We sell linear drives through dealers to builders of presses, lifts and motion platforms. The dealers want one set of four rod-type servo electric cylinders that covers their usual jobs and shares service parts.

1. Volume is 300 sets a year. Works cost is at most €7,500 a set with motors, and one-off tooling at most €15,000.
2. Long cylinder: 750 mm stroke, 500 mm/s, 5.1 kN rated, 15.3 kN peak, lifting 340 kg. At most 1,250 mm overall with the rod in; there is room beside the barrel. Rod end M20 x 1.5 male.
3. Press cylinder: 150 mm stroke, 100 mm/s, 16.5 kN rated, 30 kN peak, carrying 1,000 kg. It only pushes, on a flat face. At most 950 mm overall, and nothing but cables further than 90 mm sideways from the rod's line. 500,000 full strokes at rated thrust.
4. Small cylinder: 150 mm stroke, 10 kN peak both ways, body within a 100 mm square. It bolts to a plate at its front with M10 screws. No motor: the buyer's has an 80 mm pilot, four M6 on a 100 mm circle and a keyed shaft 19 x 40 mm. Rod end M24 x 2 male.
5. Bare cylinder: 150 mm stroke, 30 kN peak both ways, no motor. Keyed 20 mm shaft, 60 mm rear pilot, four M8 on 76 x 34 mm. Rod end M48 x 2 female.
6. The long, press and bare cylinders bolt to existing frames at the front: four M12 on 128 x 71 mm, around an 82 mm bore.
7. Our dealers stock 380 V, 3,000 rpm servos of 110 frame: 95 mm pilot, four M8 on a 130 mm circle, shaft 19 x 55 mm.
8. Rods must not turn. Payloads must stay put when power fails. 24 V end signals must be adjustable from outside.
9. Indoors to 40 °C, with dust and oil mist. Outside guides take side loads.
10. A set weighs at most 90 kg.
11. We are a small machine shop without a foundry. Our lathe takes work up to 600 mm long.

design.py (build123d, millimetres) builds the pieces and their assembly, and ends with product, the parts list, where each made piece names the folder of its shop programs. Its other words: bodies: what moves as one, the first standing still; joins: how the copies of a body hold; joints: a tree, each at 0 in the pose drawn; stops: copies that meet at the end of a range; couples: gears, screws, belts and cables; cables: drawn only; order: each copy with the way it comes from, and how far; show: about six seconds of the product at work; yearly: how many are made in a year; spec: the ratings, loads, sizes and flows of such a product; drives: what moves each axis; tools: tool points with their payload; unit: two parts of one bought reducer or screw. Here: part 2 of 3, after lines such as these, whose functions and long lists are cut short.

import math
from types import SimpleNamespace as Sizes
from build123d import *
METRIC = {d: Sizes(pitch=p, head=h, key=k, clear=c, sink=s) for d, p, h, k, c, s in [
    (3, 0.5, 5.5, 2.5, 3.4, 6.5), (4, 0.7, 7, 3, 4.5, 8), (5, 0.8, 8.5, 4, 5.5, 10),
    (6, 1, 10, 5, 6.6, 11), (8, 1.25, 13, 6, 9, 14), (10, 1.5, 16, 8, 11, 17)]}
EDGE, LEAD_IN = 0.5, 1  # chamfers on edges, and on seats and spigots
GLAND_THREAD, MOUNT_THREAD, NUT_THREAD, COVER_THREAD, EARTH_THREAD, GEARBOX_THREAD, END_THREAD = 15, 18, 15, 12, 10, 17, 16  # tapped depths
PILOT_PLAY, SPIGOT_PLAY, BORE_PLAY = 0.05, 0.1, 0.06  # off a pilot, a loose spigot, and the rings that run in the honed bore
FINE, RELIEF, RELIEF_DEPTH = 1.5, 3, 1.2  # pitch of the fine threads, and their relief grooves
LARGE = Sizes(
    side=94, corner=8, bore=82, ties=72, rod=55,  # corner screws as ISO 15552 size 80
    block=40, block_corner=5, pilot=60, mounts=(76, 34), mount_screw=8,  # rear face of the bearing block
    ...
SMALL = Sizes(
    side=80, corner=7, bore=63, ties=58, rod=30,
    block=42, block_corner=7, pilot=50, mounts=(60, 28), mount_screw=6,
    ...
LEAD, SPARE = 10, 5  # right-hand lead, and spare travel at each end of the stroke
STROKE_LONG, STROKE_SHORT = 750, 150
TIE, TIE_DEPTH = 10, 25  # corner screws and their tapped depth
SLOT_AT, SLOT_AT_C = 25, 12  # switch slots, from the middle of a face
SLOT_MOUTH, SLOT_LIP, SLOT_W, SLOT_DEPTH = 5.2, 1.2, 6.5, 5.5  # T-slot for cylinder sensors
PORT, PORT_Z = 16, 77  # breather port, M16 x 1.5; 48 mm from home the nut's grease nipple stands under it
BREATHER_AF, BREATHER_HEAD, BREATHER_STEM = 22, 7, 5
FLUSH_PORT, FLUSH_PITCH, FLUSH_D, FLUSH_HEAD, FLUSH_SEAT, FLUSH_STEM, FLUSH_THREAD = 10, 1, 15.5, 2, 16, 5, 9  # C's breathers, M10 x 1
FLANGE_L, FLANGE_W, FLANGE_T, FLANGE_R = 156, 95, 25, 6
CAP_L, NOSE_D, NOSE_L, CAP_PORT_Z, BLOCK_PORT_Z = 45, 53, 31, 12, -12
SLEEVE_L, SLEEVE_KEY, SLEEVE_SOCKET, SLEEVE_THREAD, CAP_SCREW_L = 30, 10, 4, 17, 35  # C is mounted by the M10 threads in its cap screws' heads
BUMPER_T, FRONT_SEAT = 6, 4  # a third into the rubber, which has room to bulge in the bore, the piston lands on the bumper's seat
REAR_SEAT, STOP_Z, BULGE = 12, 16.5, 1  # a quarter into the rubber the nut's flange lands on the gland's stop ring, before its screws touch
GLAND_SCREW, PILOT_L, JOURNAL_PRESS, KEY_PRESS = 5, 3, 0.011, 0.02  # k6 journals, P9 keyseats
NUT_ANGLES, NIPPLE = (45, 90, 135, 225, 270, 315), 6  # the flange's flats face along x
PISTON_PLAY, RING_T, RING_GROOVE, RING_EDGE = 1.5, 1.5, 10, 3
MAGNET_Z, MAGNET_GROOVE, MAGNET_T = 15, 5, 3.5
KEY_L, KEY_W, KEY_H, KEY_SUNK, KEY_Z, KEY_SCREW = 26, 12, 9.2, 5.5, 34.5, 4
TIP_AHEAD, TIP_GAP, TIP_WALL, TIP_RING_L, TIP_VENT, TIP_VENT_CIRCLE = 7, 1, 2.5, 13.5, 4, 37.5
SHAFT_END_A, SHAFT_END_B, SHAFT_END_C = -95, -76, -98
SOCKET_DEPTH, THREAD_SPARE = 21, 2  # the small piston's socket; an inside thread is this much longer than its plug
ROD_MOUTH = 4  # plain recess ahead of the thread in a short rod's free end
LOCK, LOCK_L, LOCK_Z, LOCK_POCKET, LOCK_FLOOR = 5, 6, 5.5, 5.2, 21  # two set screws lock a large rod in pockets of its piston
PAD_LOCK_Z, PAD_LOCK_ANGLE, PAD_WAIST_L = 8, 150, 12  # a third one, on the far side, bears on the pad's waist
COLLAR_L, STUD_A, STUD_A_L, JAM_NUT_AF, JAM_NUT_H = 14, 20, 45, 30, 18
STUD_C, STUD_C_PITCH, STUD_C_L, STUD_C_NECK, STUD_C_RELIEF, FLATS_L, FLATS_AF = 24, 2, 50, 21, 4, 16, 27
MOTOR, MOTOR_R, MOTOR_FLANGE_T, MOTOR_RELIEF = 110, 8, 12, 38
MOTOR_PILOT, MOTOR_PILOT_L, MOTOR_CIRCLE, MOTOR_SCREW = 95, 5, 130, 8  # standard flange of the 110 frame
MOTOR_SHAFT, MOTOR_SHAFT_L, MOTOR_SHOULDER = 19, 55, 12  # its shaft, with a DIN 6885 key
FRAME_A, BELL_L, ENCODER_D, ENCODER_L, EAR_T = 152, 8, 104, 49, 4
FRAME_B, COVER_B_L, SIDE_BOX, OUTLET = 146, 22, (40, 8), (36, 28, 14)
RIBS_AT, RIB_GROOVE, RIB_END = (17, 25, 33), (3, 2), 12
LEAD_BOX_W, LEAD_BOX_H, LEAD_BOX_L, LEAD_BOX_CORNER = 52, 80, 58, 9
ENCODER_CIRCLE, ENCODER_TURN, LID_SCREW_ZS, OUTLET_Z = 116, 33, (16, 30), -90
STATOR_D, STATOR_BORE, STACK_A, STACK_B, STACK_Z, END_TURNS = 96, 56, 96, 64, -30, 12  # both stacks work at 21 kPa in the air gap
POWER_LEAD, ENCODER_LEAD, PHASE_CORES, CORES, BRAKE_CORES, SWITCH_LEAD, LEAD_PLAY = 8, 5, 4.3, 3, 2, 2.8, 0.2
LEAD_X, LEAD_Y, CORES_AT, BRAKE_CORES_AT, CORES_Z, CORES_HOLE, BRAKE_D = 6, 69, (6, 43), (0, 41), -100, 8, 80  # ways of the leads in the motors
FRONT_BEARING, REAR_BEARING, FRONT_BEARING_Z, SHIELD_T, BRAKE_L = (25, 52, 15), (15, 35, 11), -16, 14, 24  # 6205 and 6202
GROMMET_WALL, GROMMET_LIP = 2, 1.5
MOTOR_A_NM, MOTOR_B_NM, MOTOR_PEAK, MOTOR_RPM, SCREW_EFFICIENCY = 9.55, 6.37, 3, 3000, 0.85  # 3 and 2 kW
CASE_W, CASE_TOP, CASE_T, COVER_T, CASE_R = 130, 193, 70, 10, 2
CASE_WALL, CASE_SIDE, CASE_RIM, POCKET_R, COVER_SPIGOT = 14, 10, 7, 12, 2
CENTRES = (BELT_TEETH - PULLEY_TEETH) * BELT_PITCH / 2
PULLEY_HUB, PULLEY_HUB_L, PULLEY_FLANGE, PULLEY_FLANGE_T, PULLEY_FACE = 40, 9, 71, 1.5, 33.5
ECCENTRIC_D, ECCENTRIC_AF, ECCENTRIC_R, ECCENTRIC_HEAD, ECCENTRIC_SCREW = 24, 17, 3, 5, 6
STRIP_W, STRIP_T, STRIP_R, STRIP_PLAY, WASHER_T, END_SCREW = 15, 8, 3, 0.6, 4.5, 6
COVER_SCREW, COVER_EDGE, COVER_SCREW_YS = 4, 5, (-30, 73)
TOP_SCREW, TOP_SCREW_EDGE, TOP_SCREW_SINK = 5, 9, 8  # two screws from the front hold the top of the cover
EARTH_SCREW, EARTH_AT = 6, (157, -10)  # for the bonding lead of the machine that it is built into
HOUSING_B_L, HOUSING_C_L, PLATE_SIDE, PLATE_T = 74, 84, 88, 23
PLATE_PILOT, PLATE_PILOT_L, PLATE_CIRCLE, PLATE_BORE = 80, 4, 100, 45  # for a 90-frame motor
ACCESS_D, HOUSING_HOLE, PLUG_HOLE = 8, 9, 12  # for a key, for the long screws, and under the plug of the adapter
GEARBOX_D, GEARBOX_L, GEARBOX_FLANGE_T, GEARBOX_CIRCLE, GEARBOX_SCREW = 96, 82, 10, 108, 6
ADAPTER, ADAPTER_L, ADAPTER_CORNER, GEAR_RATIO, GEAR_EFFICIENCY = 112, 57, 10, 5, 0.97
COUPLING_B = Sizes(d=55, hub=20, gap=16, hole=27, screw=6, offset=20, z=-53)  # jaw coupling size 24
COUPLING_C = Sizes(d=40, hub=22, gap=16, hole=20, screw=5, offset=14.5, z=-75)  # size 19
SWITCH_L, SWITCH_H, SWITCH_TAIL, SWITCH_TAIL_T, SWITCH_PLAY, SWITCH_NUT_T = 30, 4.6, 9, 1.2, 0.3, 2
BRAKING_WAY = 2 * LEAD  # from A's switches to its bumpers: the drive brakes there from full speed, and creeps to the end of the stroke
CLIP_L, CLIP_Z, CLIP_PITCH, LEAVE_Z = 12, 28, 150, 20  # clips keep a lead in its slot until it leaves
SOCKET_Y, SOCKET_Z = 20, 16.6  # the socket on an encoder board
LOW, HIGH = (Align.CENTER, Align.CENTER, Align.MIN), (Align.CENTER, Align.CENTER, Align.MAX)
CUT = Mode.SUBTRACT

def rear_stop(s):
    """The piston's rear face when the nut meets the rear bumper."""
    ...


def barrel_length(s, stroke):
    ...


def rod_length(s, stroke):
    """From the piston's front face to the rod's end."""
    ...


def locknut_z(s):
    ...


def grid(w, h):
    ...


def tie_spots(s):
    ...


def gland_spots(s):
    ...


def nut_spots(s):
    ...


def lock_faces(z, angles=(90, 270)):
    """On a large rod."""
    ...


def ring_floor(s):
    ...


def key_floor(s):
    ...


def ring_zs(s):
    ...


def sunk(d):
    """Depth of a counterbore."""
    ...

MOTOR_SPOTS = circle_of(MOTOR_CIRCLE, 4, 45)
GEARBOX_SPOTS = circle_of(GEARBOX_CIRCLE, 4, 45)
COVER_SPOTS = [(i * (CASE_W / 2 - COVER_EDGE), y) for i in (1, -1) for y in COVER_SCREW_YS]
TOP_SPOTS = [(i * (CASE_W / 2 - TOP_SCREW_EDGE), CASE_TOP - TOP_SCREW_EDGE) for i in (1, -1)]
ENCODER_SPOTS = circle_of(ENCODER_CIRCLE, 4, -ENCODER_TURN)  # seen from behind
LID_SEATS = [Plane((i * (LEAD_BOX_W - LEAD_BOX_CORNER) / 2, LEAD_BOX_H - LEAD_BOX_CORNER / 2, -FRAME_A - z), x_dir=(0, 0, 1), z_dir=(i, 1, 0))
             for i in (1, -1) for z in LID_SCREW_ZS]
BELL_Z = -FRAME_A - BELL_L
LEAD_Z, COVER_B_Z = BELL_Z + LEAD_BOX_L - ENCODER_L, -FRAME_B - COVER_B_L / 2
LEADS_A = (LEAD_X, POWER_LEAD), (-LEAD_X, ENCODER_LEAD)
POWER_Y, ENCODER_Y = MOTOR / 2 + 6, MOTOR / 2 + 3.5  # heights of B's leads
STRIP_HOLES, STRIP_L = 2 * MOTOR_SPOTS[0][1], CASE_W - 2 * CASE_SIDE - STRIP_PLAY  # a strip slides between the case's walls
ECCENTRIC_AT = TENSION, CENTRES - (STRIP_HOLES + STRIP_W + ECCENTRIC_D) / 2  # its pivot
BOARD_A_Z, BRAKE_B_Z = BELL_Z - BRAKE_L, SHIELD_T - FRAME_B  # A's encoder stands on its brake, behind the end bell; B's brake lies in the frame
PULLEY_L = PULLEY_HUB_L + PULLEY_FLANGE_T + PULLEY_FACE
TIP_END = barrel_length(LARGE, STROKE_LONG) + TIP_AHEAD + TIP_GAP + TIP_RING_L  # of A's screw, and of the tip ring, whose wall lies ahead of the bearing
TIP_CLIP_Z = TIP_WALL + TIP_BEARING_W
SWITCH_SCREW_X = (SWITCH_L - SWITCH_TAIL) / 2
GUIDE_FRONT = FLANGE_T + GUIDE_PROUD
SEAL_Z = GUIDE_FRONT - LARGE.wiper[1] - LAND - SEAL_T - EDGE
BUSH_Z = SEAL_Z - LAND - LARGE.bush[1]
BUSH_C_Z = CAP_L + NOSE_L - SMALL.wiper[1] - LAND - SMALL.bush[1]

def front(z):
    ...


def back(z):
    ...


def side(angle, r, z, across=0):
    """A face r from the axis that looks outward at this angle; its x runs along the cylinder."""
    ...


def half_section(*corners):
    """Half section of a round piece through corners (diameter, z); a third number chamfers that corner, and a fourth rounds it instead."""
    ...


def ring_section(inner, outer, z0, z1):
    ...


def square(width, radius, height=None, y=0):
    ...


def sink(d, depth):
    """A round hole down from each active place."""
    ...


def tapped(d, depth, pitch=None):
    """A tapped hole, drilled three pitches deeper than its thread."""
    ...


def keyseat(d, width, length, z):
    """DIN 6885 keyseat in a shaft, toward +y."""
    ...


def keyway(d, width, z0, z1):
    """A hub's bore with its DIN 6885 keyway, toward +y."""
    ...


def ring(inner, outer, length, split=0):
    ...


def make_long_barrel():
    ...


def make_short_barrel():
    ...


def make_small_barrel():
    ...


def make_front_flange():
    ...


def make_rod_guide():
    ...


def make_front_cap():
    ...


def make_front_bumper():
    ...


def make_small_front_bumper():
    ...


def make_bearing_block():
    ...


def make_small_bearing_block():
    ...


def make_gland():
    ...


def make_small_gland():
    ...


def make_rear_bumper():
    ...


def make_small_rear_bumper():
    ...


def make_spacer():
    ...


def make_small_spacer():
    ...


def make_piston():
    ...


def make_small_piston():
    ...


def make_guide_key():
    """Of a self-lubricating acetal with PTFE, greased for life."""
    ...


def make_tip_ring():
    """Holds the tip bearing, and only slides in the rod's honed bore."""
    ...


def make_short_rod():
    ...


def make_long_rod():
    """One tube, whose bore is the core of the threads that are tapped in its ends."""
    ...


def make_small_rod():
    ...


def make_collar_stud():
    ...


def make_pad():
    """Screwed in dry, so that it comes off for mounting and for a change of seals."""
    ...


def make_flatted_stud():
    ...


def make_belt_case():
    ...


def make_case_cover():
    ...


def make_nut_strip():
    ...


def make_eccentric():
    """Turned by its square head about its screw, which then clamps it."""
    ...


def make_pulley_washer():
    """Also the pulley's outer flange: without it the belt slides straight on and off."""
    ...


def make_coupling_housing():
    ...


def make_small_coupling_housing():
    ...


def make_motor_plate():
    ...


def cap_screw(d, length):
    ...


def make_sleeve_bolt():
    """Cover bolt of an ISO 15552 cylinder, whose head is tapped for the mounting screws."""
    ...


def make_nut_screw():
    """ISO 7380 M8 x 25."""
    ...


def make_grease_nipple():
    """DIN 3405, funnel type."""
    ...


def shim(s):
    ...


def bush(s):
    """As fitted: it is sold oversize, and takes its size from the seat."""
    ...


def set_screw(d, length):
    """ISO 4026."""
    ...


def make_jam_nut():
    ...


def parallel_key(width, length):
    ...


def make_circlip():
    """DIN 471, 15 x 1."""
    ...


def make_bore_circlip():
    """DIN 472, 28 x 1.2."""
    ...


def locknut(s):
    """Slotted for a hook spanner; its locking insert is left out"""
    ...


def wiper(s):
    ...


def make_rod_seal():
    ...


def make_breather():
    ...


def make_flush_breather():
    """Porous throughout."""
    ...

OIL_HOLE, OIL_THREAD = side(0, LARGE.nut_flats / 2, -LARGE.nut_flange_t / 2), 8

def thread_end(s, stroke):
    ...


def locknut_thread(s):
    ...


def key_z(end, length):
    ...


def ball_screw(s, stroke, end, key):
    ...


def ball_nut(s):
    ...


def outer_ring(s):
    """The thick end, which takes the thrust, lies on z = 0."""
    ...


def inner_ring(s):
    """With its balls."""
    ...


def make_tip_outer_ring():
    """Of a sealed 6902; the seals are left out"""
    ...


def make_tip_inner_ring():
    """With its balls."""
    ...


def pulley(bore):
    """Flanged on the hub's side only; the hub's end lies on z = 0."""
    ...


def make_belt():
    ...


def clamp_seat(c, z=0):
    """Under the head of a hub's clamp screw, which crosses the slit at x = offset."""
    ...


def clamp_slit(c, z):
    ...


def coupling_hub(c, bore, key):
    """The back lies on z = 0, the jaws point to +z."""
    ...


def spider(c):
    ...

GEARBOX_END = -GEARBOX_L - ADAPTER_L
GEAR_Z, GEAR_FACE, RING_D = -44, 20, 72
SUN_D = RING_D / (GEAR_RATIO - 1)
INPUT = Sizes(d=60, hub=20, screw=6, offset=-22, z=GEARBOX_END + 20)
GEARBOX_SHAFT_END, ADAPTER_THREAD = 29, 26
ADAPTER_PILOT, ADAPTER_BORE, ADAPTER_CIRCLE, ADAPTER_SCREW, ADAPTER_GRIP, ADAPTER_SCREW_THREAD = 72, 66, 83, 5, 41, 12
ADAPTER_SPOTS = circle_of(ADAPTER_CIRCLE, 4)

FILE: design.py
def make_gearbox_case():
    with BuildPart() as part:
        extrude(square(LARGE.side, LARGE.block_corner), -GEARBOX_FLANGE_T)
        revolve(half_section((0, PILOT_L), (LARGE.pilot - PILOT_PLAY, PILOT_L, EDGE), (LARGE.pilot - PILOT_PLAY, -GEARBOX_FLANGE_T),
                             (GEARBOX_D, -GEARBOX_FLANGE_T), (GEARBOX_D, -GEARBOX_L), (0, -GEARBOX_L)), Axis.Z)
        for z in (GEAR_Z + 8, GEAR_Z - GEAR_FACE + 2):  # seams of the ring gear
            revolve(ring_section(GEARBOX_D - 1, GEARBOX_D + 1, z - 0.6, z), Axis.Z, mode=CUT)
        with Locations(*GEARBOX_SPOTS):
            sink(METRIC[GEARBOX_SCREW].clear, GEARBOX_FLANGE_T)
        with Locations(front(PILOT_L)):
            sink(30.06, -GEARBOX_END)
        with Locations(front(GEAR_Z + 12)):
            sink(RING_D + 0.4, GEAR_FACE + 14)
        with Locations(back(-GEARBOX_L)):
            sink(ADAPTER_PILOT, PILOT_L + 1)
            with Locations(*ADAPTER_SPOTS):
                tapped(ADAPTER_SCREW, ADAPTER_SCREW_THREAD)
    return part.part


def make_motor_adapter():
    pilot, nose = ADAPTER_PILOT - PILOT_PLAY, PILOT_L - GEARBOX_L
    with BuildPart() as part:
        with BuildSketch(front(-GEARBOX_L)) as outline:
            Rectangle(ADAPTER, ADAPTER)
            chamfer(outline.vertices(), ADAPTER_CORNER)
        extrude(amount=-ADAPTER_L)
        revolve(half_section((0, -GEARBOX_L), (pilot, -GEARBOX_L), (pilot, nose, EDGE), (0, nose)), Axis.Z)
        Hole(ADAPTER_BORE / 2)
        with Locations(back(GEARBOX_END)):
            sink(MOTOR_PILOT, MOTOR_PILOT_L + 1)
            with Locations(*MOTOR_SPOTS):
                tapped(MOTOR_SCREW, ADAPTER_THREAD)
            with Locations(*ADAPTER_SPOTS):
                sink(METRIC[ADAPTER_SCREW].clear, ADAPTER_L)
                sink(METRIC[ADAPTER_SCREW].sink, ADAPTER_L - ADAPTER_GRIP)
        with Locations(side(90, ADAPTER / 2, INPUT.z + INPUT.hub / 2, -INPUT.offset)):  # way to the input's clamp screw
            sink(PLUG_HOLE, ADAPTER / 2)
    return part.part


def make_gearbox_output():
    """Shaft, carrier and three planets."""
    with BuildPart() as part:
        revolve(half_section((0, GEARBOX_SHAFT_END), (LARGE.shaft, GEARBOX_SHAFT_END, EDGE), (LARGE.shaft, PILOT_L + 1), (30, PILOT_L + 1), (30, GEAR_Z + 11.9),
                             (RING_D - 4, GEAR_Z + 11.9), (RING_D - 4, GEAR_Z), (0, GEAR_Z)), Axis.Z)
        with Locations(front(GEAR_Z)), PolarLocations((SUN_D + RING_D) / 4, 3, 90):
            Cylinder((RING_D - SUN_D) / 4 - 0.1, GEAR_FACE, align=HIGH)
        keyseat(LARGE.shaft, LARGE.shaft_key, 20, GEARBOX_SHAFT_END - 12)
    return part.part


def make_gearbox_input():
    """Sun, shaft and clamp hub."""
    hub_end, sun_end = INPUT.z + INPUT.hub, GEAR_Z - GEAR_FACE - 1.9
    with BuildPart() as part:
        revolve(half_section((0, GEAR_Z - 1), (SUN_D, GEAR_Z - 1), (SUN_D, sun_end), (30, sun_end), (30, hub_end), (INPUT.d, hub_end),
                             (INPUT.d, INPUT.z, EDGE), (0, INPUT.z)), Axis.Z)
        keyway(MOTOR_SHAFT, LARGE.shaft_key, INPUT.z, GEARBOX_END + MOTOR_SHAFT_L + 1)
        clamp_slit(INPUT, INPUT.z)
    return part.part


def make_access_plug():
    with BuildPart() as part:
        revolve(half_section((0, -8), (PLUG_HOLE, -8, 0.8), (PLUG_HOLE, 0), (PLUG_HOLE + 3, 0), (PLUG_HOLE + 3, 1, 0.5), (0, 1)), Axis.Z)
        for z in (-2, -4.5):  # barbed ribs
            revolve(half_section((PLUG_HOLE - 1, z), (PLUG_HOLE + 0.8, z), (PLUG_HOLE - 1, z - 2.5)), Axis.Z)
        with Locations(back(-8)):
            sink(PLUG_HOLE - 4, 7.5)
    return part.part


# Bought: servo motors; z = 0 lies on the mounting face, the leads leave on the +y side

EARTH_SEATS = [back(BELL_Z).shift_origin((24, 37, BELL_Z)), side(90, MOTOR / 2, OUTLET_Z + 9, 3)]  # of A's and B's motor


def motor_outline(stepped=False):
    with BuildSketch() as sketch:
        Rectangle(MOTOR, MOTOR)
        with Locations(*grid(2 * MOTOR_RELIEF + MOTOR, 2 * MOTOR_RELIEF + MOTOR)):
            RectangleRounded(MOTOR, MOTOR, MOTOR_R, mode=CUT)
        if stepped:
            with Locations(*grid(MOTOR, MOTOR)):
                RectangleRounded(50, 10, 2, mode=CUT)
                RectangleRounded(10, 50, 2, mode=CUT)
            fillet([v for v in sketch.vertices() if round(max(abs(v.X), abs(v.Y))) == MOTOR / 2 or sorted(round(abs(c)) for c in (v.X, v.Y)) == [MOTOR_RELIEF, MOTOR / 2 - 5]], 2)
    return sketch.sketch


def motor_frame(length, stepped):
    with BuildPart() as part:
        extrude(square(MOTOR, MOTOR_R), -MOTOR_FLANGE_T)
        extrude(motor_outline(stepped), -length)
        revolve(half_section((0, 0), (MOTOR_PILOT - PILOT_PLAY, 0), (MOTOR_PILOT - PILOT_PLAY, MOTOR_PILOT_L, EDGE), (0, MOTOR_PILOT_L)), Axis.Z)
        with Locations(*MOTOR_SPOTS):
            sink(METRIC[MOTOR_SCREW].clear, MOTOR_FLANGE_T)
        Hole(FRONT_BEARING[0] / 2 + 0.5)
        with Locations(front(FRONT_BEARING_Z + FRONT_BEARING[2])):
            sink(FRONT_BEARING[1], FRONT_BEARING[2])
        with Locations(front(FRONT_BEARING_Z)):
            sink(STATOR_D, length)
    return part.part


def make_motor_a_frame():
    with BuildPart() as part:
        add(motor_frame(FRAME_A, False))
        with Locations(front(RIB_END - FRAME_A)), PolarLocations(MOTOR / 2, 4), Locations(*[(0, i * y) for y in RIBS_AT for i in (1, -1)]):
            Box(2 * RIB_GROOVE[1], RIB_GROOVE[0], FRAME_A - MOTOR_FLANGE_T - RIB_END - EDGE, align=LOW, mode=CUT)
    return part.part


def rear_seat(z):
    """End shield of a motor, whose outer face lies at z."""
    return half_section((REAR_BEARING[0] + 2, z), (STATOR_D, z), (STATOR_D, z + SHIELD_T), (REAR_BEARING[1], z + SHIELD_T),
                        (REAR_BEARING[1], z + SHIELD_T - REAR_BEARING[2]), (REAR_BEARING[0] + 2, z + SHIELD_T - REAR_BEARING[2]))


def make_motor_a_bell():
    with BuildPart() as part:
        extrude(Pos(0, 0, -FRAME_A) * motor_outline(), -BELL_L)
        Hole(STATOR_D / 2 - 1, FRAME_A + BELL_L)
        revolve(rear_seat(BELL_Z), Axis.Z)
        with Locations(back(BELL_Z)), Locations(*ENCODER_SPOTS):
            sink(4, BELL_L)
        with Locations(CORES_AT):
            Hole(PHASE_CORES / 2 + 1, -BELL_Z)
        with Locations(EARTH_SEATS[0]):
            sink(3, 6.5)
    return part.part


def make_motor_a_cover():
    """Cover of brake and encoder, with the box for the leads."""
    with BuildPart() as part:
        with BuildSketch(front(BELL_Z)) as box:
            Rectangle(LEAD_BOX_W, LEAD_BOX_H, align=(Align.CENTER, Align.MIN))
            chamfer(box.vertices().group_by(Axis.Y)[-1], LEAD_BOX_CORNER)
            Circle(ENCODER_D / 2)
        extrude(amount=-ENCODER_L)
        chamfer(part.edges().group_by(Axis.Z)[0], 1.5)
        with BuildSketch(front(BELL_Z)) as box:
            with Locations((0, (LEAD_BOX_H + MOTOR / 2) / 2)):
                Rectangle(LEAD_BOX_W, LEAD_BOX_H - MOTOR / 2)
            chamfer(box.vertices().group_by(Axis.Y)[-1], LEAD_BOX_CORNER)
        extrude(amount=LEAD_BOX_L - ENCODER_L)
        with BuildSketch(front(BELL_Z)):
            with PolarLocations(ENCODER_CIRCLE / 2 - 4, 4, ENCODER_TURN):
                SlotCenterToCenter(8, 10)
        extrude(amount=-EAR_T)
        with Locations(front(BELL_Z)):
            sink(ENCODER_D - 8, ENCODER_L - 4)
        with Locations((0, LEAD_Y + 6.5, BELL_Z - 4)):
            Box(25, LEAD_Y / 2, ENCODER_L - 8, align=(Align.CENTER, Align.MAX, Align.MAX), mode=CUT)
        for x, d in LEADS_A:
            with Locations((x, LEAD_Y, LEAD_Z)):
                sink(d + 2 * GROMMET_WALL, LEAD_BOX_L / 2)
        with Locations(back(BELL_Z - EAR_T)), Locations(*ENCODER_SPOTS):
            sink(METRIC[4].clear, EAR_T)
        with Locations(*LID_SEATS):
            tapped(3, 8)
    return part.part


def make_motor_a_grommet():
    """One moulding that grips both leads."""
    with BuildPart() as part:
        with BuildSketch(front(LEAD_Z)), Locations((0, LEAD_Y)):
            SlotCenterToCenter(2 * LEAD_X, POWER_LEAD + 3 * GROMMET_WALL)
        extrude(amount=GROMMET_LIP)
        for x, d in LEADS_A:
            with Locations((x, LEAD_Y, LEAD_Z)):
                Cylinder(d / 2 + GROMMET_WALL, LEAD_Z - BELL_Z + 4, align=HIGH)
                Cylinder(d / 2, LEAD_BOX_L, mode=CUT)
    return part.part


def make_motor_b_frame():
    with BuildPart() as part:
        add(motor_frame(FRAME_B, True))
        revolve(rear_seat(-FRAME_B), Axis.Z)
        with Locations(side(90, MOTOR / 2, CORES_Z)):
            sink(CORES_HOLE, MOTOR / 4)
        with Locations(EARTH_SEATS[1]):
            sink(3, 6.5)
    return part.part


def make_motor_b_cover():
    with BuildPart() as part:
        extrude(Pos(0, 0, -FRAME_B) * motor_outline(True), -COVER_B_L)
        with Locations(side(90, MOTOR / 2, COVER_B_Z)):  # outlet of the encoder lead
            Box(COVER_B_L, SIDE_BOX[0], SIDE_BOX[1], align=LOW)
        chamfer(part.edges().group_by(Axis.Y)[-1], 2)
        with Locations(front(-FRAME_B)):
            sink(ENCODER_D - 20, COVER_B_L - 3)
        with Locations((0, ENCODER_Y + 3, COVER_B_Z)):
            Box(SIDE_BOX[0] - 8, MOTOR / 4, COVER_B_L - 8, align=(Align.CENTER, Align.MAX, Align.CENTER), mode=CUT)
        with Locations(side(0, SIDE_BOX[0] / 2, COVER_B_Z, ENCODER_Y)):
            sink(ENCODER_LEAD + LEAD_PLAY, SIDE_BOX[0] / 2)
    return part.part


def make_motor_b_outlet():
    """Moulded outlet of the power lead."""
    with BuildPart() as part:
        with BuildSketch(side(90, MOTOR / 2, OUTLET_Z)):
            RectangleRounded(OUTLET[0], OUTLET[1], 8)
        extrude(amount=OUTLET[2])
        fillet(part.edges().group_by(Axis.Y)[-1], 4)
        with BuildSketch(side(90, MOTOR / 2, OUTLET_Z)):
            RectangleRounded(OUTLET[0] - 5, OUTLET[1] - 5, 5.5)
        extrude(amount=OUTLET[2] - 3, mode=CUT)
        with Locations(side(0, OUTLET[1] / 2, OUTLET_Z, POWER_Y)):
            sink(POWER_LEAD + LEAD_PLAY, OUTLET[1] / 2)
    return part.part


def stator(stack):
    """Twelve-slot stack with its end turns."""
    with BuildPart() as part:
        with BuildSketch(front(STACK_Z)):
            Circle(STATOR_D / 2)
            Circle(STATOR_BORE / 2, mode=CUT)
            with PolarLocations(STATOR_BORE / 2, 12):
                Rectangle(5, 2.5, mode=CUT)
        extrude(amount=-stack)
        for z in (STACK_Z, STACK_Z - stack - END_TURNS):
            revolve(half_section((STATOR_BORE + 6, z, 2), (STATOR_D - 6, z, 2), (STATOR_D - 6, z + END_TURNS, 2), (STATOR_BORE + 6, z + END_TURNS, 2)), Axis.Z)
    return part.part


def rotor(stack, end):
    """With the encoder's magnet on its rear end."""
    stack_end, neck, tail = STACK_Z - stack, FRONT_BEARING[0] - 0.04, REAR_BEARING[0] - 0.04
    with BuildPart() as part:
        revolve(half_section(
            (0, MOTOR_SHAFT_L), (MOTOR_SHAFT, MOTOR_SHAFT_L, EDGE), (MOTOR_SHAFT, MOTOR_SHOULDER), (neck, MOTOR_SHOULDER), (neck, FRONT_BEARING_Z), (30, FRONT_BEARING_Z), (30, STACK_Z),
            (STATOR_BORE - 1.5, STACK_Z), (STATOR_BORE - 1.5, stack_end), (tail, stack_end), (tail, end + 4), (24, end + 4), (24, end), (0, end)), Axis.Z)
        keyseat(MOTOR_SHAFT, LARGE.shaft_key, 28, MOTOR_SHAFT_L - 20)
        with Locations(front(MOTOR_SHAFT_L)):
            tapped(END_SCREW, END_THREAD)
    return part.part


def encoder_board(z):
    """Board, sensor chip and socket, on three posts that stand on the face at z."""
    with BuildPart() as part:
        with Locations(front(z)), PolarLocations(24, 3, 30):
            Cylinder(2.5, 11, align=HIGH)
        with Locations(front(z - 11)):
            Cylinder(29, 1.6, align=HIGH)
            Box(6, 6, 1.2, align=LOW)
        with Locations((0, SOCKET_Y, z - SOCKET_Z)):
            Box(16, 6, 4, align=LOW)
        with Locations((0, -4, z - 12.6)):
            Box(10, 10, 1.4, align=HIGH)
    return part.part


def make_brake():
    """Magnet body, armature and back plate, with the friction disc between them; z = 0 lies on the motor's end shield."""
    bore = REAR_BEARING[0] + 0.2
    with BuildPart() as part:
        revolve(half_section((bore, 1), (40, 1), (40, 0), (BRAKE_D, 0), (BRAKE_D, BRAKE_L, 1), (bore, BRAKE_L)), Axis.Z)
        revolve(ring_section(BRAKE_D - 12, BRAKE_D + 4, 16, 21), Axis.Z, mode=CUT)
    return part.part


# Bought: switches and plugs

def make_switch():
    """Lies on the floor of a slot, with z = 0 on the barrel's face; the screw bears on its thin tail."""
    with BuildPart() as part:
        with Locations((0, 0, -SLOT_DEPTH)):
            Box(SWITCH_L, SLOT_MOUTH - SWITCH_PLAY, SWITCH_H, align=LOW)
        with Locations((SWITCH_SCREW_X, 0, SWITCH_TAIL_T - SLOT_DEPTH)):
            Box(SWITCH_TAIL, SLOT_W, SWITCH_H, align=LOW, mode=CUT)
    return part.part


def make_switch_nut():
    """Two round corners let it turn under the slot's lips, and the two square ones stop it there."""
    with BuildPart() as part:
        with BuildSketch(front(-SLOT_LIP)) as outline:
            Rectangle(SLOT_MOUTH - SWITCH_PLAY, SLOT_W - SWITCH_PLAY)
            fillet([v for v in outline.vertices() if v.X * v.Y > 0], 2.3)
            Circle(1.5, mode=CUT)
        extrude(amount=-SWITCH_NUT_T)
    return part.part


def make_slot_clip():
    half, barb = SLOT_MOUTH / 2, SLOT_MOUTH / 2 + 0.4
    with BuildPart() as part:
        with BuildSketch(Plane.YZ):
            Polygon((0, 0), (half, 0), (half, -SLOT_LIP), (barb, -SLOT_LIP), (half - 0.2, -3), (1.7, -3), (1.7, -1.5), (0, -1.5), align=None)
            mirror(about=Plane.YZ)
        extrude(amount=CLIP_L / 2, both=True)
    return part.part


def make_switch_plug():
    """The lead enters at z = 0."""
    with BuildPart() as part:
        revolve(half_section((0, 0), (6, 0), (10, 12), (10, 32, 0.5), (8, 32), (8, 38), (5.6, 38), (5.6, 32), (0, 32)), Axis.Z)
    return part.part


def lead_plug(width, height, length, ways):
    """Keyed rectangular plug; the lead enters at z = 0."""
    with BuildPart() as part:
        extrude(square(width, 1.5, height), length)
        with Locations((0, height / 2, length / 2)):  # latch
            Box(6, 5, 0.6 * length)
        with Locations(front(length)), GridLocations(5, 5, *ways):
            sink(3, length / 2)
    return part.part



def cylinder(name, s, stroke, x, y, swing, rise, out, upright=False):
    length, face = barrel_length(s, stroke), FLANGE_T if s is LARGE else CAP_L
    drop = s.side / 2 if s is SMALL else FLANGE_L / 2 if upright else FLANGE_W / 2
    height = drop * math.cos(math.radians(rise)) + (face * math.sin(math.radians(rise)) if rise > 0 else 0)
    nose = Pos(x, y, height) * Rot(0, 0, swing) * Rot(0, rise, 0) * Plane((0, 0, 0), x_dir=(0, -1, 0), z_dir=(-1, 0, 0)).location
    at = nose * Pos(0, 0, -face - length)
    piston_at = at * Pos(0, 0, rear_stop(s) + SPARE + out)
    return Sizes(name=name, s=s, stroke=stroke, out=out, length=length, at=at, front=at * Pos(0, 0, length), rear=at * Pos(0, 0, -s.block), piston=piston_at,
                 rod=piston_at * Pos(0, 0, s.piston), end=piston_at * Pos(0, 0, s.piston + rod_length(s, stroke)))


SPAN_B = barrel_length(LARGE, STROKE_SHORT) + LARGE.block + HOUSING_B_L - GEARBOX_END + FRAME_B + COVER_B_L
SPAN_C = CAP_L + barrel_length(SMALL, STROKE_SHORT) + SMALL.block + HOUSING_C_L
A = cylinder("A", LARGE, STROKE_LONG, -364, 412, -3.8, 0, 18)
B = cylinder("B", LARGE, STROKE_SHORT, -200, 250, -2.4, math.degrees(math.atan((FLANGE_L - MOTOR) / 2 / SPAN_B)), 4, upright=True)
C = cylinder("C", SMALL, STROKE_SHORT, -96, 128, -2.2, -math.degrees(math.atan((PLATE_SIDE - SMALL.side) / 2 / SPAN_C)), 0)
D = cylinder("D", LARGE, STROKE_SHORT, 0, 0, 0, 0, 50)
BIG, ALL = (A, B, D), (A, B, D, C)

FLIP, HALF_TURN = Rot(0, 180, 0), Rot(0, 0, 180)
MOTOR_A, TIP_A = A.rear * Pos(0, CENTRES, 0) * FLIP, A.at * Pos(0, 0, TIP_END) * FLIP
PULLEYS = [A.rear * Pos(0, y, -MOTOR_SHOULDER) * FLIP for y in (0, CENTRES)]
GEARBOX = B.rear * Pos(0, 0, -HOUSING_B_L)
MOTOR_B = GEARBOX * Pos(0, 0, GEARBOX_END)
MOTOR_B_CASE = MOTOR_B * Rot(0, 0, -90)
PLATE = C.rear * Pos(0, 0, -HOUSING_C_L)
HUBS_B = [B.at * Pos(0, 0, COUPLING_B.z) * FLIP, B.at * Pos(0, 0, COUPLING_B.z - 2 * COUPLING_B.hub - COUPLING_B.gap) * HALF_TURN]
HUBS_C = [C.at * Pos(0, 0, COUPLING_C.z) * FLIP, C.at * Pos(0, 0, COUPLING_C.z - 2 * COUPLING_C.hub - COUPLING_C.gap) * HALF_TURN]
OUTPUT = GEARBOX * HALF_TURN
PLUGS_A = [MOTOR_A * Plane((x, y, z), x_dir=(0, 0, 1), z_dir=(0, 1, 0)).location for x, y, z in ((-24, 100, -114), (-15, 104, -140))]
PLUGS_B = [B.at * Pos(x, y, z) * Rot(0, 0, -90) for x, y, z in ((56, 5, -14), (56, -19, 16))]


def on(at, plane, spots=((0, 0),)):
    """Places on a face of something that stands at `at`."""
    return [at * plane.location * Pos(x, y) for x, y in spots]


def switch_zs(u):
    home, inset = rear_stop(u.s) + SPARE + MAGNET_Z + MAGNET_GROOVE / 2, BRAKING_WAY - SPARE if u is A else 0
    return home + inset, home + u.stroke - inset


def switch_places(u):
    """Home in the lower slot and end of stroke in the upper one, on the far side"""
    slot = SLOT_AT if u.s is LARGE else SLOT_AT_C
    return [u.at * side(180, u.s.side / 2, z, across).location for z, across in zip(switch_zs(u), (slot, -slot))]


def clip_places(u):
    return [at * Pos(z - end, 0, 0) for at, end in zip(switch_places(u), switch_zs(u)) for z in range(CLIP_Z, round(end - (SWITCH_L + CLIP_L) / 2), CLIP_PITCH)]


def nut_place(u):
    """The grease nipple looks toward the breather."""
    return u.piston * HALF_TURN if u in (A, D) else u.piston


def along(at, x, y, z):
    """A direction of something that stands at `at`."""
    return [round(v, 5) for v in (at * Pos(x, y, z)).position - at.position]


def point(at, x=0, y=0, z=0):
    return [round(v, 3) for v in (at * Pos(x, y, z)).position]


def on_floor(u, x, z, height):
    """A place beside a cylinder, this high over the floor, with z toward the rear."""
    ahead = along(u.at, 0, 0, 1)
    return Plane((*point(u.at, x, 0, z)[:2], height), x_dir=(0, 0, 1), z_dir=(-ahead[0], -ahead[1], 0)).location


def switch_plug_places(u):
    return [on_floor(u, -u.s.side / 2 - (26 if u is A else 8), z, 5) for z in (-25, -85)]


def bearing_places(u):
    """Back to back, which bears the pull of an overhung belt; the locknut closes the pair to its preload."""
    middle = u.at * Pos(0, 0, u.s.bearing_z - u.s.bearing_w)
    return [middle * FLIP, middle]


def lock_places(at, faces):
    return [at * face.location * Pos(0, 0, LOCK_FLOOR + LOCK_L - LARGE.rod / 2) for face in faces]


def key_place(at, d, width, z):
    return at * side(90, d / 2 - width / 2 - 0.5, z).location


if __name__ == "__main__":
    guide, bright_guide, flange, block, gland_l, piston_l = make_rod_guide(), make_rod_guide(), make_front_flange(), make_bearing_block(), make_gland(), make_piston()
    short_barrel, short_rod, guide_key, spacer_l = make_short_barrel(), make_short_rod(), make_guide_key(), make_spacer()
    front_bumper_l, rear_bumper_l, strip, washer = make_front_bumper(), make_rear_bumper(), make_nut_strip(), make_pulley_washer()
    screws = {size: cap_screw(*size) for size in [(10, 35), (10, 50), (8, 20), (8, 35), (8, 80), (6, 16), (6, 20), (6, 25), (6, 110), (5, 16), (5, 50), (5, 70), (6, 8), (4, 10), (4, 12), (4, 16), (3, 6)]}
    keys = {length: parallel_key(LARGE.shaft_key, length) for length in (20, 28)}
    short_screw, nut_l, locknut_l = ball_screw(LARGE, STROKE_SHORT, SHAFT_END_B, 20), ball_nut(LARGE), locknut(LARGE)
    outer_l, inner_l, outer_s, inner_s = outer_ring(LARGE), inner_ring(LARGE), outer_ring(SMALL), inner_ring(SMALL)
    wear_l, wear_s = [ring(ring_floor(s), s.bore - BORE_PLAY, RING_GROOVE - 0.3, 3) for s in (LARGE, SMALL)]
    magnet_l, magnet_s = [ring(s.bore - 2 * MAGNET_T, s.bore - PISTON_PLAY - 0.5, MAGNET_GROOVE - 0.2, 1) for s in (LARGE, SMALL)]
    bush_l, bush_s = bush(LARGE), bush(SMALL)
    wiper_l, seal, sleeve_bolt, breather, flush_breather = wiper(LARGE), make_rod_seal(), make_sleeve_bolt(), make_breather(), make_flush_breather()
    switch, switch_nut, switch_screw, slot_clip = make_switch(), make_switch_nut(), set_screw(3, 4), make_slot_clip()
    nut_screw, lock_screw, nipple, shim_l, brake = make_nut_screw(), set_screw(LOCK, LOCK_L), make_grease_nipple(), shim(LARGE), make_brake()
    hub_b, front_bearing, rear_bearing = coupling_hub(COUPLING_B, LARGE.shaft, LARGE.shaft_key), ring(*FRONT_BEARING), ring(*REAR_BEARING)
    switch_plug, power_plug, encoder_plug = make_switch_plug(), lead_plug(18, 13, 28, (3, 2)), lead_plug(26, 13, 34, (4, 2))
    assembly = Compound(children=[
        A.at * HALF_TURN * make_long_barrel(),  # Long barrel-1
        *[at * short_barrel for at in (B.at, D.at * HALF_TURN)],  # Short barrel
        C.at * make_small_barrel(),  # Small barrel-1
        *[at * flange for at in (A.front, B.front * Rot(0, 0, 90), D.front)],  # Front flange
        *[u.front * guide for u in (A, D)],  # Rod guide
        B.front * bright_guide,  # Bright rod guide-1
        C.front * make_front_cap(),  # Front cap-1
        *[at * screws[10, 35] for u in BIG for at in on(u.front, front(FLANGE_T - sunk(TIE)), tie_spots(u.s))],  # Flange screw
        *[at * sleeve_bolt for at in on(C.front, front(CAP_L - EDGE - SLEEVE_L), tie_spots(SMALL))],  # Cap screw
        *[u.front * Pos(0, 0, BUSH_Z) * bush_l for u in BIG],  # Rod bush
        C.front * Pos(0, 0, BUSH_C_Z) * bush_s,  # Small rod bush-1
        *[u.front * Pos(0, 0, SEAL_Z + EDGE) * seal for u in BIG],  # Rod seal
        *[u.front * Pos(0, 0, GUIDE_FRONT - u.s.wiper[1]) * wiper_l for u in BIG],  # Wiper
        C.front * Pos(0, 0, CAP_L + NOSE_L - SMALL.wiper[1]) * wiper(SMALL),  # Small wiper-1
        *[u.front * Pos(0, 0, -u.s.spigot - BUMPER_T) * front_bumper_l for u in BIG],  # Front bumper
        C.front * Pos(0, 0, -SMALL.spigot - BUMPER_T) * make_small_front_bumper(),  # Small front bumper-1
        *[u.at * side(0 if u is B else 180, u.s.side / 2, PORT_Z).location * breather for u in BIG],  # Breather
        *[at * side(90, SMALL.side / 2, z).location * flush_breather for at, z in ((C.front, CAP_PORT_Z), (C.at, BLOCK_PORT_Z))],  # Flush breather
        *[u.at * block for u in BIG],  # Bearing block
        C.at * make_small_bearing_block(),  # Small bearing block-1
        *[at * screws[10, 50] for u in ALL for at in on(u.rear, back(sunk(TIE)), tie_spots(u.s))],  # Block screw
        *[at * outer_l for u in BIG for at in bearing_places(u)],  # Thrust bearing outer ring
        *[at * inner_l for u in BIG for at in bearing_places(u)],  # Thrust bearing inner ring
        *[at * outer_s for at in bearing_places(C)],  # Small bearing outer ring
        *[at * inner_s for at in bearing_places(C)],  # Small bearing inner ring
        *[u.at * Pos(0, 0, u.s.bearing_z) * shim_l for u in BIG],  # Shim
        C.at * Pos(0, 0, SMALL.bearing_z) * shim(SMALL),  # Small shim-1
        *[u.at * gland_l for u in BIG],  # Gland
        C.at * make_small_gland(),  # Small gland-1
        *[at * screws[5, 16] for u in BIG for at in on(u.at, front(u.s.gland - sunk(GLAND_SCREW)), gland_spots(u.s))],  # Gland screw
        *[at * screws[5, 16] for at in on(C.at, front(SMALL.gland - sunk(GLAND_SCREW)), gland_spots(SMALL))],  # Small gland screw
        *[u.at * Pos(0, 0, REAR_SEAT) * rear_bumper_l for u in BIG],  # Rear bumper
        C.at * Pos(0, 0, REAR_SEAT) * make_small_rear_bumper(),  # Small rear bumper-1
        A.at * ball_screw(LARGE, STROKE_LONG, SHAFT_END_A, 28),  # Long ball screw-1
        *[at * short_screw for at in (B.at, D.at)],  # Short ball screw
        C.at * ball_screw(SMALL, STROKE_SHORT, SHAFT_END_C, 20),  # Small ball screw-1
        nut_place(A) * ball_nut(LARGE),  # Long ball nut-1
        *[nut_place(u) * nut_l for u in (B, D)],  # Short ball nut
        *[nut_place(u) * OIL_HOLE.location * nipple for u in BIG],  # Grease nipple
        C.piston * ball_nut(SMALL),  # Small ball nut-1
        *[u.at * Pos(0, 0, locknut_z(u.s)) * spacer_l for u in BIG],  # Spacer
        C.at * Pos(0, 0, locknut_z(SMALL)) * make_small_spacer(),  # Small spacer-1
        *[u.at * Pos(0, 0, locknut_z(u.s)) * FLIP * locknut_l for u in BIG],  # Locknut
        C.at * Pos(0, 0, locknut_z(SMALL)) * FLIP * locknut(SMALL),  # Small locknut-1
        TIP_A * make_tip_ring(),  # Tip ring-1
        TIP_A * Pos(0, 0, TIP_WALL) * make_tip_outer_ring(),  # Tip bearing outer ring-1
        TIP_A * Pos(0, 0, TIP_WALL) * make_tip_inner_ring(),  # Tip bearing inner ring-1
        TIP_A * Pos(0, 0, TIP_CLIP_Z + 0.05) * make_bore_circlip(),  # Bore circlip-1
        TIP_A * Pos(0, 0, TIP_WALL - 0.05) * FLIP * make_circlip(),  # Circlip-1
        *[u.piston * piston_l for u in BIG],  # Piston
        C.piston * make_small_piston(),  # Small piston-1
        *[at * nut_screw for u in BIG for at in on(u.piston, back(-u.s.nut_flange_t), nut_spots(u.s))],  # Nut screw
        *[at * screws[6, 20] for at in on(C.piston, back(-SMALL.nut_flange_t), nut_spots(SMALL))],  # Small nut screw
        *[u.piston * Pos(0, 0, z + 0.15) * wear_l for u in BIG for z in ring_zs(u.s)],  # Wear ring
        *[C.piston * Pos(0, 0, z + 0.15) * wear_s for z in ring_zs(SMALL)],  # Small wear ring
        *[u.piston * Pos(0, 0, MAGNET_Z + 0.1) * magnet_l for u in BIG],  # Magnet ring
        C.piston * Pos(0, 0, MAGNET_Z + 0.1) * magnet_s,  # Small magnet ring-1
        *[u.piston * side(a, key_floor(u.s), KEY_Z).location * guide_key for u in ALL for a in (90, 270)],  # Guide key

        *[u.piston * side(a, key_floor(u.s) + KEY_H - sunk(KEY_SCREW), KEY_Z).location * screws[4, 12] for u in ALL for a in (90, 270)],  # Key screw
        A.rod * make_long_rod(),  # Long rod-1
        *[u.rod * short_rod for u in (B, D)],  # Short rod
        C.rod * make_small_rod(),  # Small rod-1
        *[at * lock_screw for u in BIG for at in lock_places(u.rod, lock_faces(LOCK_Z))],  # Rod screw
        A.end * make_collar_stud(),  # Collar stud-1
        A.end * Pos(0, 0, COLLAR_L) * make_jam_nut(),  # Jam nut-1
        B.end * make_pad(),  # Pad-1
        *[at * lock_screw for at in lock_places(B.end, lock_faces(-PAD_LOCK_Z, [PAD_LOCK_ANGLE]))],  # Pad screw
        C.end * make_flatted_stud(),  # Flatted stud-1
        *[at * switch for u in ALL for at in switch_places(u)],  # Limit switch
        *[at * Pos(SWITCH_SCREW_X, 0, 0) * switch_nut for u in ALL for at in switch_places(u)],  # Switch nut
        *[at * Pos(SWITCH_SCREW_X, 0, SWITCH_TAIL_T + 4 - SLOT_DEPTH) * switch_screw for u in ALL for at in switch_places(u)],  # Switch screw
        *[at * slot_clip for u in ALL for at in clip_places(u)],  # Slot clip
        *[at * switch_plug for u in ALL for at in switch_plug_places(u)],  # Switch plug
        A.rear * make_belt_case(),  # Belt case-1
        *[at * screws[8, 20] for at in on(A.rear, back(sunk(LARGE.mount_screw) - CASE_WALL), grid(*LARGE.mounts))],  # Case screw
        A.rear * Pos(0, 0, -CASE_T) * make_case_cover(),  # Case cover-1
        *[at * screws[4, 16] for at in on(A.rear, back(sunk(COVER_SCREW) - CASE_T - COVER_T), COVER_SPOTS)],  # Cover screw
        *[at * screws[5, 70] for at in on(A.rear, front(-TOP_SCREW_SINK), TOP_SPOTS)],  # Top screw
        A.rear * side(0, CASE_W / 2, EARTH_AT[1], EARTH_AT[0]).location * screws[6, 8],  # Earth screw-1
        *[A.rear * Pos(0, CENTRES + i * STRIP_HOLES / 2, -CASE_WALL - STRIP_T) * strip for i in (-1, 1)],  # Nut strip
        A.rear * Pos(0, ECCENTRIC_AT[1], -CASE_WALL) * Rot(180, 0, 0) * make_eccentric(),  # Eccentric-1
        A.rear * Pos(*ECCENTRIC_AT, -CASE_WALL - STRIP_T - ECCENTRIC_HEAD) * FLIP * screws[6, 25],  # Eccentric screw-1
        PULLEYS[0] * pulley(LARGE.shaft),  # Screw pulley-1
        PULLEYS[1] * pulley(MOTOR_SHAFT),  # Motor pulley-1
        PULLEYS[0] * Pos(0, 0, PULLEY_L - PULLEY_FACE / 2) * make_belt(),  # Belt-1
        *[at * Pos(0, 0, PULLEY_L) * washer for at in PULLEYS],  # Pulley washer
        *[at * Pos(0, 0, PULLEY_L + WASHER_T) * screws[6, 16] for at in PULLEYS],  # Pulley screw
        MOTOR_A * make_motor_a_frame(),  # Motor A frame-1
        MOTOR_A * make_motor_a_bell(),  # Motor A end bell-1
        MOTOR_A * make_motor_a_cover(),  # Motor A cover-1
        MOTOR_A * make_motor_a_grommet(),  # Motor A grommet-1
        MOTOR_A * stator(STACK_A),  # Motor A stator-1
        MOTOR_A * rotor(STACK_A, BOARD_A_Z - 8),  # Motor A rotor-1
        MOTOR_A * EARTH_SEATS[0].location * screws[3, 6],  # Motor A earth screw-1
        MOTOR_A * back(BELL_Z).location * brake,  # Motor A brake-1
        MOTOR_A * encoder_board(BOARD_A_Z),  # Motor A encoder board-1
        MOTOR_A * Pos(0, 0, FRONT_BEARING_Z) * front_bearing,  # Motor A front bearing-1
        MOTOR_A * Pos(0, 0, BELL_Z + SHIELD_T - REAR_BEARING[2]) * rear_bearing,  # Motor A rear bearing-1
        *[at * screws[4, 10] for at in on(MOTOR_A, back(BELL_Z - EAR_T), ENCODER_SPOTS)],  # Encoder cover screw
        *[MOTOR_A * seat.location * screws[3, 6] for seat in LID_SEATS],  # Lead box screw
        PLUGS_A[0] * power_plug,  # Black power plug-1
        PLUGS_A[1] * encoder_plug,  # Black encoder plug-1
        key_place(A.at, LARGE.shaft, LARGE.shaft_key, key_z(SHAFT_END_A, 28)) * keys[28],  # Long key-1
        *[key_place(at, MOTOR_SHAFT, LARGE.shaft_key, MOTOR_SHAFT_L - 20) * keys[28] for at in (MOTOR_A, MOTOR_B)],  # Long key
        *[key_place(u.at, LARGE.shaft, LARGE.shaft_key, key_z(SHAFT_END_B, 20)) * keys[20] for u in (B, D)],  # Short key
        key_place(OUTPUT, LARGE.shaft, LARGE.shaft_key, GEARBOX_SHAFT_END - 12) * keys[20],  # Short key-3
        key_place(C.at, SMALL.shaft, SMALL.shaft_key, key_z(SHAFT_END_C, 20)) * parallel_key(SMALL.shaft_key, 20),  # Small key-1
        *[at * hub_b for at in HUBS_B],  # Coupling hub
        HUBS_B[0] * Pos(0, 0, COUPLING_B.hub + 2) * spider(COUPLING_B),  # Coupling spider-1
        *[at * clamp_seat(COUPLING_B).location * screws[6, 20] for at in HUBS_B],  # Clamp screw
        GEARBOX * clamp_seat(INPUT, INPUT.z).location * screws[6, 20],  # Clamp screw-3
        *[at * screws[8, 80] for at in on(GEARBOX, back(sunk(LARGE.mount_screw)), grid(*LARGE.mounts))],  # Housing screw
        B.rear * make_coupling_housing(),  # Coupling housing-1
        GEARBOX * make_gearbox_case(),  # Gearbox case-1
        GEARBOX * make_motor_adapter(),  # Motor adapter-1
        *[at * screws[5, 50] for at in on(GEARBOX, back(-GEARBOX_L - ADAPTER_GRIP), ADAPTER_SPOTS)],  # Adapter screw
        OUTPUT * make_gearbox_output(),  # Gearbox output-1
        GEARBOX * make_gearbox_input(),  # Gearbox input-1
        GEARBOX * side(90, ADAPTER / 2, INPUT.z + INPUT.hub / 2, -INPUT.offset).location * make_access_plug(),  # Access plug-1
        *[at * screws[6, 25] for at in on(GEARBOX, back(-GEARBOX_FLANGE_T), GEARBOX_SPOTS)],  # Gearbox screw
        MOTOR_B_CASE * make_motor_b_frame(),  # Motor B frame-1
        MOTOR_B_CASE * make_motor_b_cover(),  # Motor B cover-1
        MOTOR_B_CASE * make_motor_b_outlet(),  # Motor B outlet-1
        MOTOR_B_CASE * EARTH_SEATS[1].location * screws[3, 6],  # Motor B earth screw-1
        MOTOR_B * stator(STACK_B),  # Motor B stator-1
        MOTOR_B * rotor(STACK_B, -FRAME_B - 8),  # Motor B rotor-1
        MOTOR_B * Pos(0, 0, BRAKE_B_Z) * brake,  # Motor B brake-1
        MOTOR_B_CASE * encoder_board(-FRAME_B),  # Motor B encoder board-1
        MOTOR_B * Pos(0, 0, FRONT_BEARING_Z) * front_bearing,  # Motor B front bearing-1
        MOTOR_B * Pos(0, 0, SHIELD_T - FRAME_B - REAR_BEARING[2]) * rear_bearing,  # Motor B rear bearing-1
        PLUGS_B[0] * encoder_plug,  # White encoder plug-1
        PLUGS_B[1] * power_plug,  # White power plug-1
        *[at * screws[8, 35] for m in (MOTOR_A, MOTOR_B) for at in on(m, back(-MOTOR_FLANGE_T), MOTOR_SPOTS)],  # Motor screw
        C.rear * make_small_coupling_housing(),  # Small coupling housing-1
        PLATE * make_motor_plate(),  # Motor plate-1
        *[at * screws[6, 110] for at in on(PLATE, back(PLATE_PILOT_L + sunk(SMALL.mount_screw) - PLATE_T), grid(*SMALL.mounts))],  # Plate screw
        HUBS_C[0] * coupling_hub(COUPLING_C, SMALL.shaft, SMALL.shaft_key),  # Small screw hub-1
        HUBS_C[1] * coupling_hub(COUPLING_C, MOTOR_SHAFT, LARGE.shaft_key),  # Small motor hub-1
        HUBS_C[0] * Pos(0, 0, COUPLING_C.hub + 2) * spider(COUPLING_C),  # Small spider-1
        *[at * clamp_seat(COUPLING_C).location * screws[5, 16] for at in HUBS_C],  # Small clamp screw
    ])


# The product

def made(name, material, finish, **more):
    return {name: {"folder": name.lower().replace(" ", "_"), "material": material, "finish": finish, **more}}


def bought(name, what, material, finish, grams, **more):
    return {name: {"bought": what, "material": material, "finish": finish, "grams": grams, **more}}


def thread(d, pitch, start, end, male=False):
    start, end = [[0, 0, v] if isinstance(v, (int, float)) else list(v) for v in (start, end)]
    return {"male": male, "d": d, "pitch": pitch, "from": start, "to": end}


def threads_in(plane, spots, d, depth, skip=0, pitch=None):
    return [thread(d, pitch or METRIC[d].pitch, *[plane.from_local_coords((x, y, -z)) for z in (skip, depth)]) for x, y in spots]


def screw_threads(s, stroke):
    return [thread(s.screw, LEAD, s.bearing_z, thread_end(s, stroke), True), thread(s.journal, s.journal_pitch, *locknut_thread(s)[::-1], True)]


def nut_threads(s):
    return [thread(s.screw, LEAD, -s.nut_flange_t, s.nut_length)] + (threads_in(OIL_HOLE, [(0, 0)], NIPPLE, OIL_THREAD) if s is LARGE else [])


def clamp_thread(c, z=0):
    return threads_in(clamp_seat(c, z), [(0, 0)], c.screw, c.screw + math.sqrt(c.d**2 / 4 - c.offset**2), c.screw + 0.75)


def rod_thread(s, d, length, z, way, male=False, plain=0):
    """From the end at z; plain: how much of its length has no thread."""
    if male:
        return thread(d, s.pitch, z, z + way * (length - (plain or RELIEF)), True)
    return thread(d, s.pitch, z + way * plain, z + way * (length + THREAD_SPARE))


def plug_thread(s, plain=0):
    return rod_thread(s, s.end_thread, s.end_length, -s.end_length, 1, True, plain)


def rod_threads(s, stroke, recess=0):
    rear = rod_thread(s, s.rod_thread, s.thread, 0, 1) if s is LARGE else rod_thread(s, s.rod_thread, s.thread, -s.thread, 1, True)
    return [rear, rod_thread(s, s.end_thread, s.end_length, rod_length(s, stroke), -1, plain=recess)]


AL, EXTRUDED, CLEAR, BLACK = "aluminium 6061-T6", "aluminium 6063-T6", "anodised aluminium", "black anodised"
ROD_STEEL, STEEL, ACETAL = "hardened shaft steel", "steel C45", "acetal (POM)"
SERVO_A = "AC servo motor, 110 frame, 380 V 3 kW 9.55 N m 3000 rpm, 17-bit encoder, 24 V brake 15 N m"
SERVO_B = "AC servo motor, 110 frame, 380 V 2 kW 6.37 N m 3000 rpm, 17-bit encoder, 24 V brake 15 N m"
REDUCER = "planetary gearbox, size 96, 5:1, 100 N m, input bore 19"
SCREW_A, SCREW_B, SCREW_C = [f"ball screw and nut {s.screw} x {LEAD}, thread {thread_end(s, stroke) - s.bearing_z} long, ends machined, {kn} kN, {MOTOR_RPM} rpm"
                             for s, stroke, kn in ((LARGE, STROKE_LONG, 37), (LARGE, STROKE_SHORT, 37), (SMALL, STROKE_SHORT, 12))]
THRUST, THRUST_C = [f"angular contact ball bearing {size}, sealed, matched for pairs" for size in ("7305 B, 25 x 62 x 17", "7202 B, 15 x 35 x 11")]
TIP_SUPPORT = "deep groove ball bearing 6902, 15 x 28 x 7, sealed and greased for life"
JAW_B = "jaw coupling size 24, clamp hubs, bores 20 and 20, spider 64 Shore D, 75 N m rated, 150 N m peak"
JAW_C = "jaw coupling size 19, clamp hubs, bores 12 and 19, spider 64 Shore D, 26 N m rated, 52 N m peak"
SHAFT_THREAD = threads_in(front(MOTOR_SHAFT_L), [(0, 0)], END_SCREW, END_THREAD)
CAP_SCREWS = {  # all set with thread locker, as are the nut screws
    "Flange screw": "M10x35", "Block screw": "M10x50", "Gland screw": "M5x16", "Small gland screw": "M5x16", "Small nut screw": "M6x20",
    "Key screw": "M4x12", "Case screw": "M8x20", "Cover screw": "M4x16", "Top screw": "M5x70", "Eccentric screw": "M6x25",
    "Pulley screw": "M6x16", "Clamp screw": "M6x20", "Small clamp screw": "M5x16",
    "Housing screw": "M8x80", "Gearbox screw": "M6x25", "Adapter screw": "M5x50", "Motor screw": "M8x35", "Plate screw": "M6x110"}
BRIGHT_SCREWS = {"Earth screw": "M6x8", "Encoder cover screw": "M4x10", "Lead box screw": "M3x6"}

PIECES = {
    **made("Long barrel", EXTRUDED, CLEAR), **made("Short barrel", EXTRUDED, CLEAR), **made("Small barrel", EXTRUDED, CLEAR),
    **made("Front flange", AL, BLACK), **made("Rod guide", AL, BLACK), **made("Bright rod guide", AL, CLEAR, folder="rod_guide"), **made("Front cap", AL, CLEAR),
    **made("Bearing block", AL, BLACK), **made("Small bearing block", AL, CLEAR), **made("Gland", AL, "aluminium"), **made("Small gland", AL, "aluminium"),
    **made("Front bumper", "rubber NBR", "black rubber"), **made("Small front bumper", "rubber NBR", "black rubber"),
    **made("Rear bumper", "rubber NBR", "black rubber"), **made("Small rear bumper", "rubber NBR", "black rubber"),
    **made("Spacer", STEEL, "blackened steel"), **made("Small spacer", STEEL, "blackened steel"), **made("Tip ring", ACETAL, "white plastic"),
    **made("Piston", AL, "aluminium", threads=[rod_thread(LARGE, LARGE.rod_thread, LARGE.thread, LARGE.piston + LARGE.thread, -1, True)]),
    **made("Small piston", AL, "aluminium", threads=[thread(SMALL.rod_thread, SMALL.pitch, SMALL.piston, SMALL.piston - SOCKET_DEPTH + RELIEF)]),
    **made("Guide key", ACETAL, "white plastic"),
    **made("Long rod", ROD_STEEL, "chrome", threads=rod_threads(LARGE, STROKE_LONG)),
    **made("Short rod", ROD_STEEL, "chrome", threads=rod_threads(LARGE, STROKE_SHORT, ROD_MOUTH)),
    **made("Small rod", ROD_STEEL, "chrome", threads=rod_threads(SMALL, STROKE_SHORT)),
    **made("Collar stud", "stainless steel 304", "stainless steel", threads=[plug_thread(LARGE), thread(STUD_A, FINE, COLLAR_L + RELIEF, COLLAR_L + STUD_A_L, True)]),
    **made("Pad", STEEL, "blackened steel", threads=[plug_thread(LARGE, PAD_WAIST_L)]),
    **made("Flatted stud", "stainless steel 303", "stainless steel",
           threads=[plug_thread(SMALL), thread(STUD_C, STUD_C_PITCH, FLATS_L + STUD_C_RELIEF, FLATS_L + STUD_C_L, True)]),
    **made("Belt case", AL, BLACK), **made("Case cover", AL, BLACK), **made("Nut strip", "mild steel S235", "zinc steel"), **made("Pulley washer", STEEL, "blackened steel"),
    **made("Eccentric", STEEL, "blackened steel"),
    **made("Coupling housing", AL, BLACK), **made("Small coupling housing", AL, CLEAR), **made("Motor plate", AL, CLEAR),
    **{name: {"bought": f"ISO4762 {size}", "finish": "blackened steel"} for name, size in CAP_SCREWS.items()},
    **{name: {"bought": f"ISO4762 {size}", "finish": "zinc steel"} for name, size in BRIGHT_SCREWS.items()},
    "Nut screw": {"bought": "ISO7380 M8x25", "finish": "blackened steel"},
    "Rod screw": {"bought": f"ISO4026 M{LOCK}x{LOCK_L}"}, "Pad screw": {"bought": f"ISO4026 M{LOCK}x{LOCK_L}"},
    **bought("Cap screw", "cover bolt of ISO 15552 cylinders, M10 x 35, socket head tapped M10", "steel", "blackened steel", 54,
             threads=[thread(TIE, METRIC[TIE].pitch, 0, -CAP_SCREW_L, True), *threads_in(front(SLEEVE_L - SLEEVE_SOCKET), [(0, 0)], TIE, SLEEVE_THREAD)]),
    "Switch screw": {"bought": "ISO4026 M3x4"}, "Jam nut": {"bought": "ISO4032 M20x1.5", "finish": "blackened steel"},
    **bought("Rod bush", "wrapped composite bush 55 x 60 x 25", "steel with bronze and PTFE lining", "bronze", 85),
    **bought("Small rod bush", "wrapped composite bush 30 x 34 x 30", "steel with bronze and PTFE lining", "bronze", 45),
    **bought("Rod seal", "rod seal 55 x 63 x 5, U-cup", "rubber NBR", "black rubber", 4),
    **bought("Wiper", "steel-cased lip seal 55 x 72 x 8, as a rod wiper", "rubber NBR", "black rubber", 25),
    **bought("Small wiper", "metal-cased rod wiper seal 30 x 38 x 5", "rubber NBR", "black rubber", 5),
    **bought("Breather", "sintered bronze breather M16x1.5, hexagon 22", "brass", "brass", 18, threads=[thread(PORT, FINE, 0, -BREATHER_STEM, True)]),
    **bought("Flush breather", "sintered bronze breather M10x1, flat head", "sintered bronze", "copper", 5,
             threads=[thread(FLUSH_PORT, FLUSH_PITCH, -FLUSH_HEAD, -FLUSH_HEAD - FLUSH_STEM, True)]),
    **bought("Thrust bearing outer ring", THRUST, "bearing steel", "ground steel", 110), **bought("Thrust bearing inner ring", THRUST, "bearing steel", "ground steel", 120),
    **bought("Small bearing outer ring", THRUST_C, "bearing steel", "ground steel", 22), **bought("Small bearing inner ring", THRUST_C, "bearing steel", "ground steel", 23),
    **bought("Tip bearing outer ring", TIP_SUPPORT, "bearing steel", "ground steel", 8), **bought("Tip bearing inner ring", TIP_SUPPORT, "bearing steel", "ground steel", 8),
    **bought("Long ball screw", SCREW_A, "bearing steel", "bright steel", 5200, threads=screw_threads(LARGE, STROKE_LONG) + threads_in(back(SHAFT_END_A), [(0, 0)], END_SCREW, END_THREAD)),
    **bought("Short ball screw", SCREW_B, "bearing steel", "bright steel", 1700, threads=screw_threads(LARGE, STROKE_SHORT)),
    **bought("Small ball screw", SCREW_C, "bearing steel", "bright steel", 660, threads=screw_threads(SMALL, STROKE_SHORT)),
    **bought("Long ball nut", SCREW_A, "bearing steel", "grey steel", 820, threads=nut_threads(LARGE)),
    **bought("Short ball nut", SCREW_B, "bearing steel", "grey steel", 820, threads=nut_threads(LARGE)),
    **bought("Small ball nut", SCREW_C, "bearing steel", "grey steel", 410, threads=nut_threads(SMALL)),
    **bought("Grease nipple", "flush grease nipple M6, DIN 3405", "steel", "zinc steel", 2, threads=[thread(NIPPLE, METRIC[NIPPLE].pitch, 0, -6, True)]),
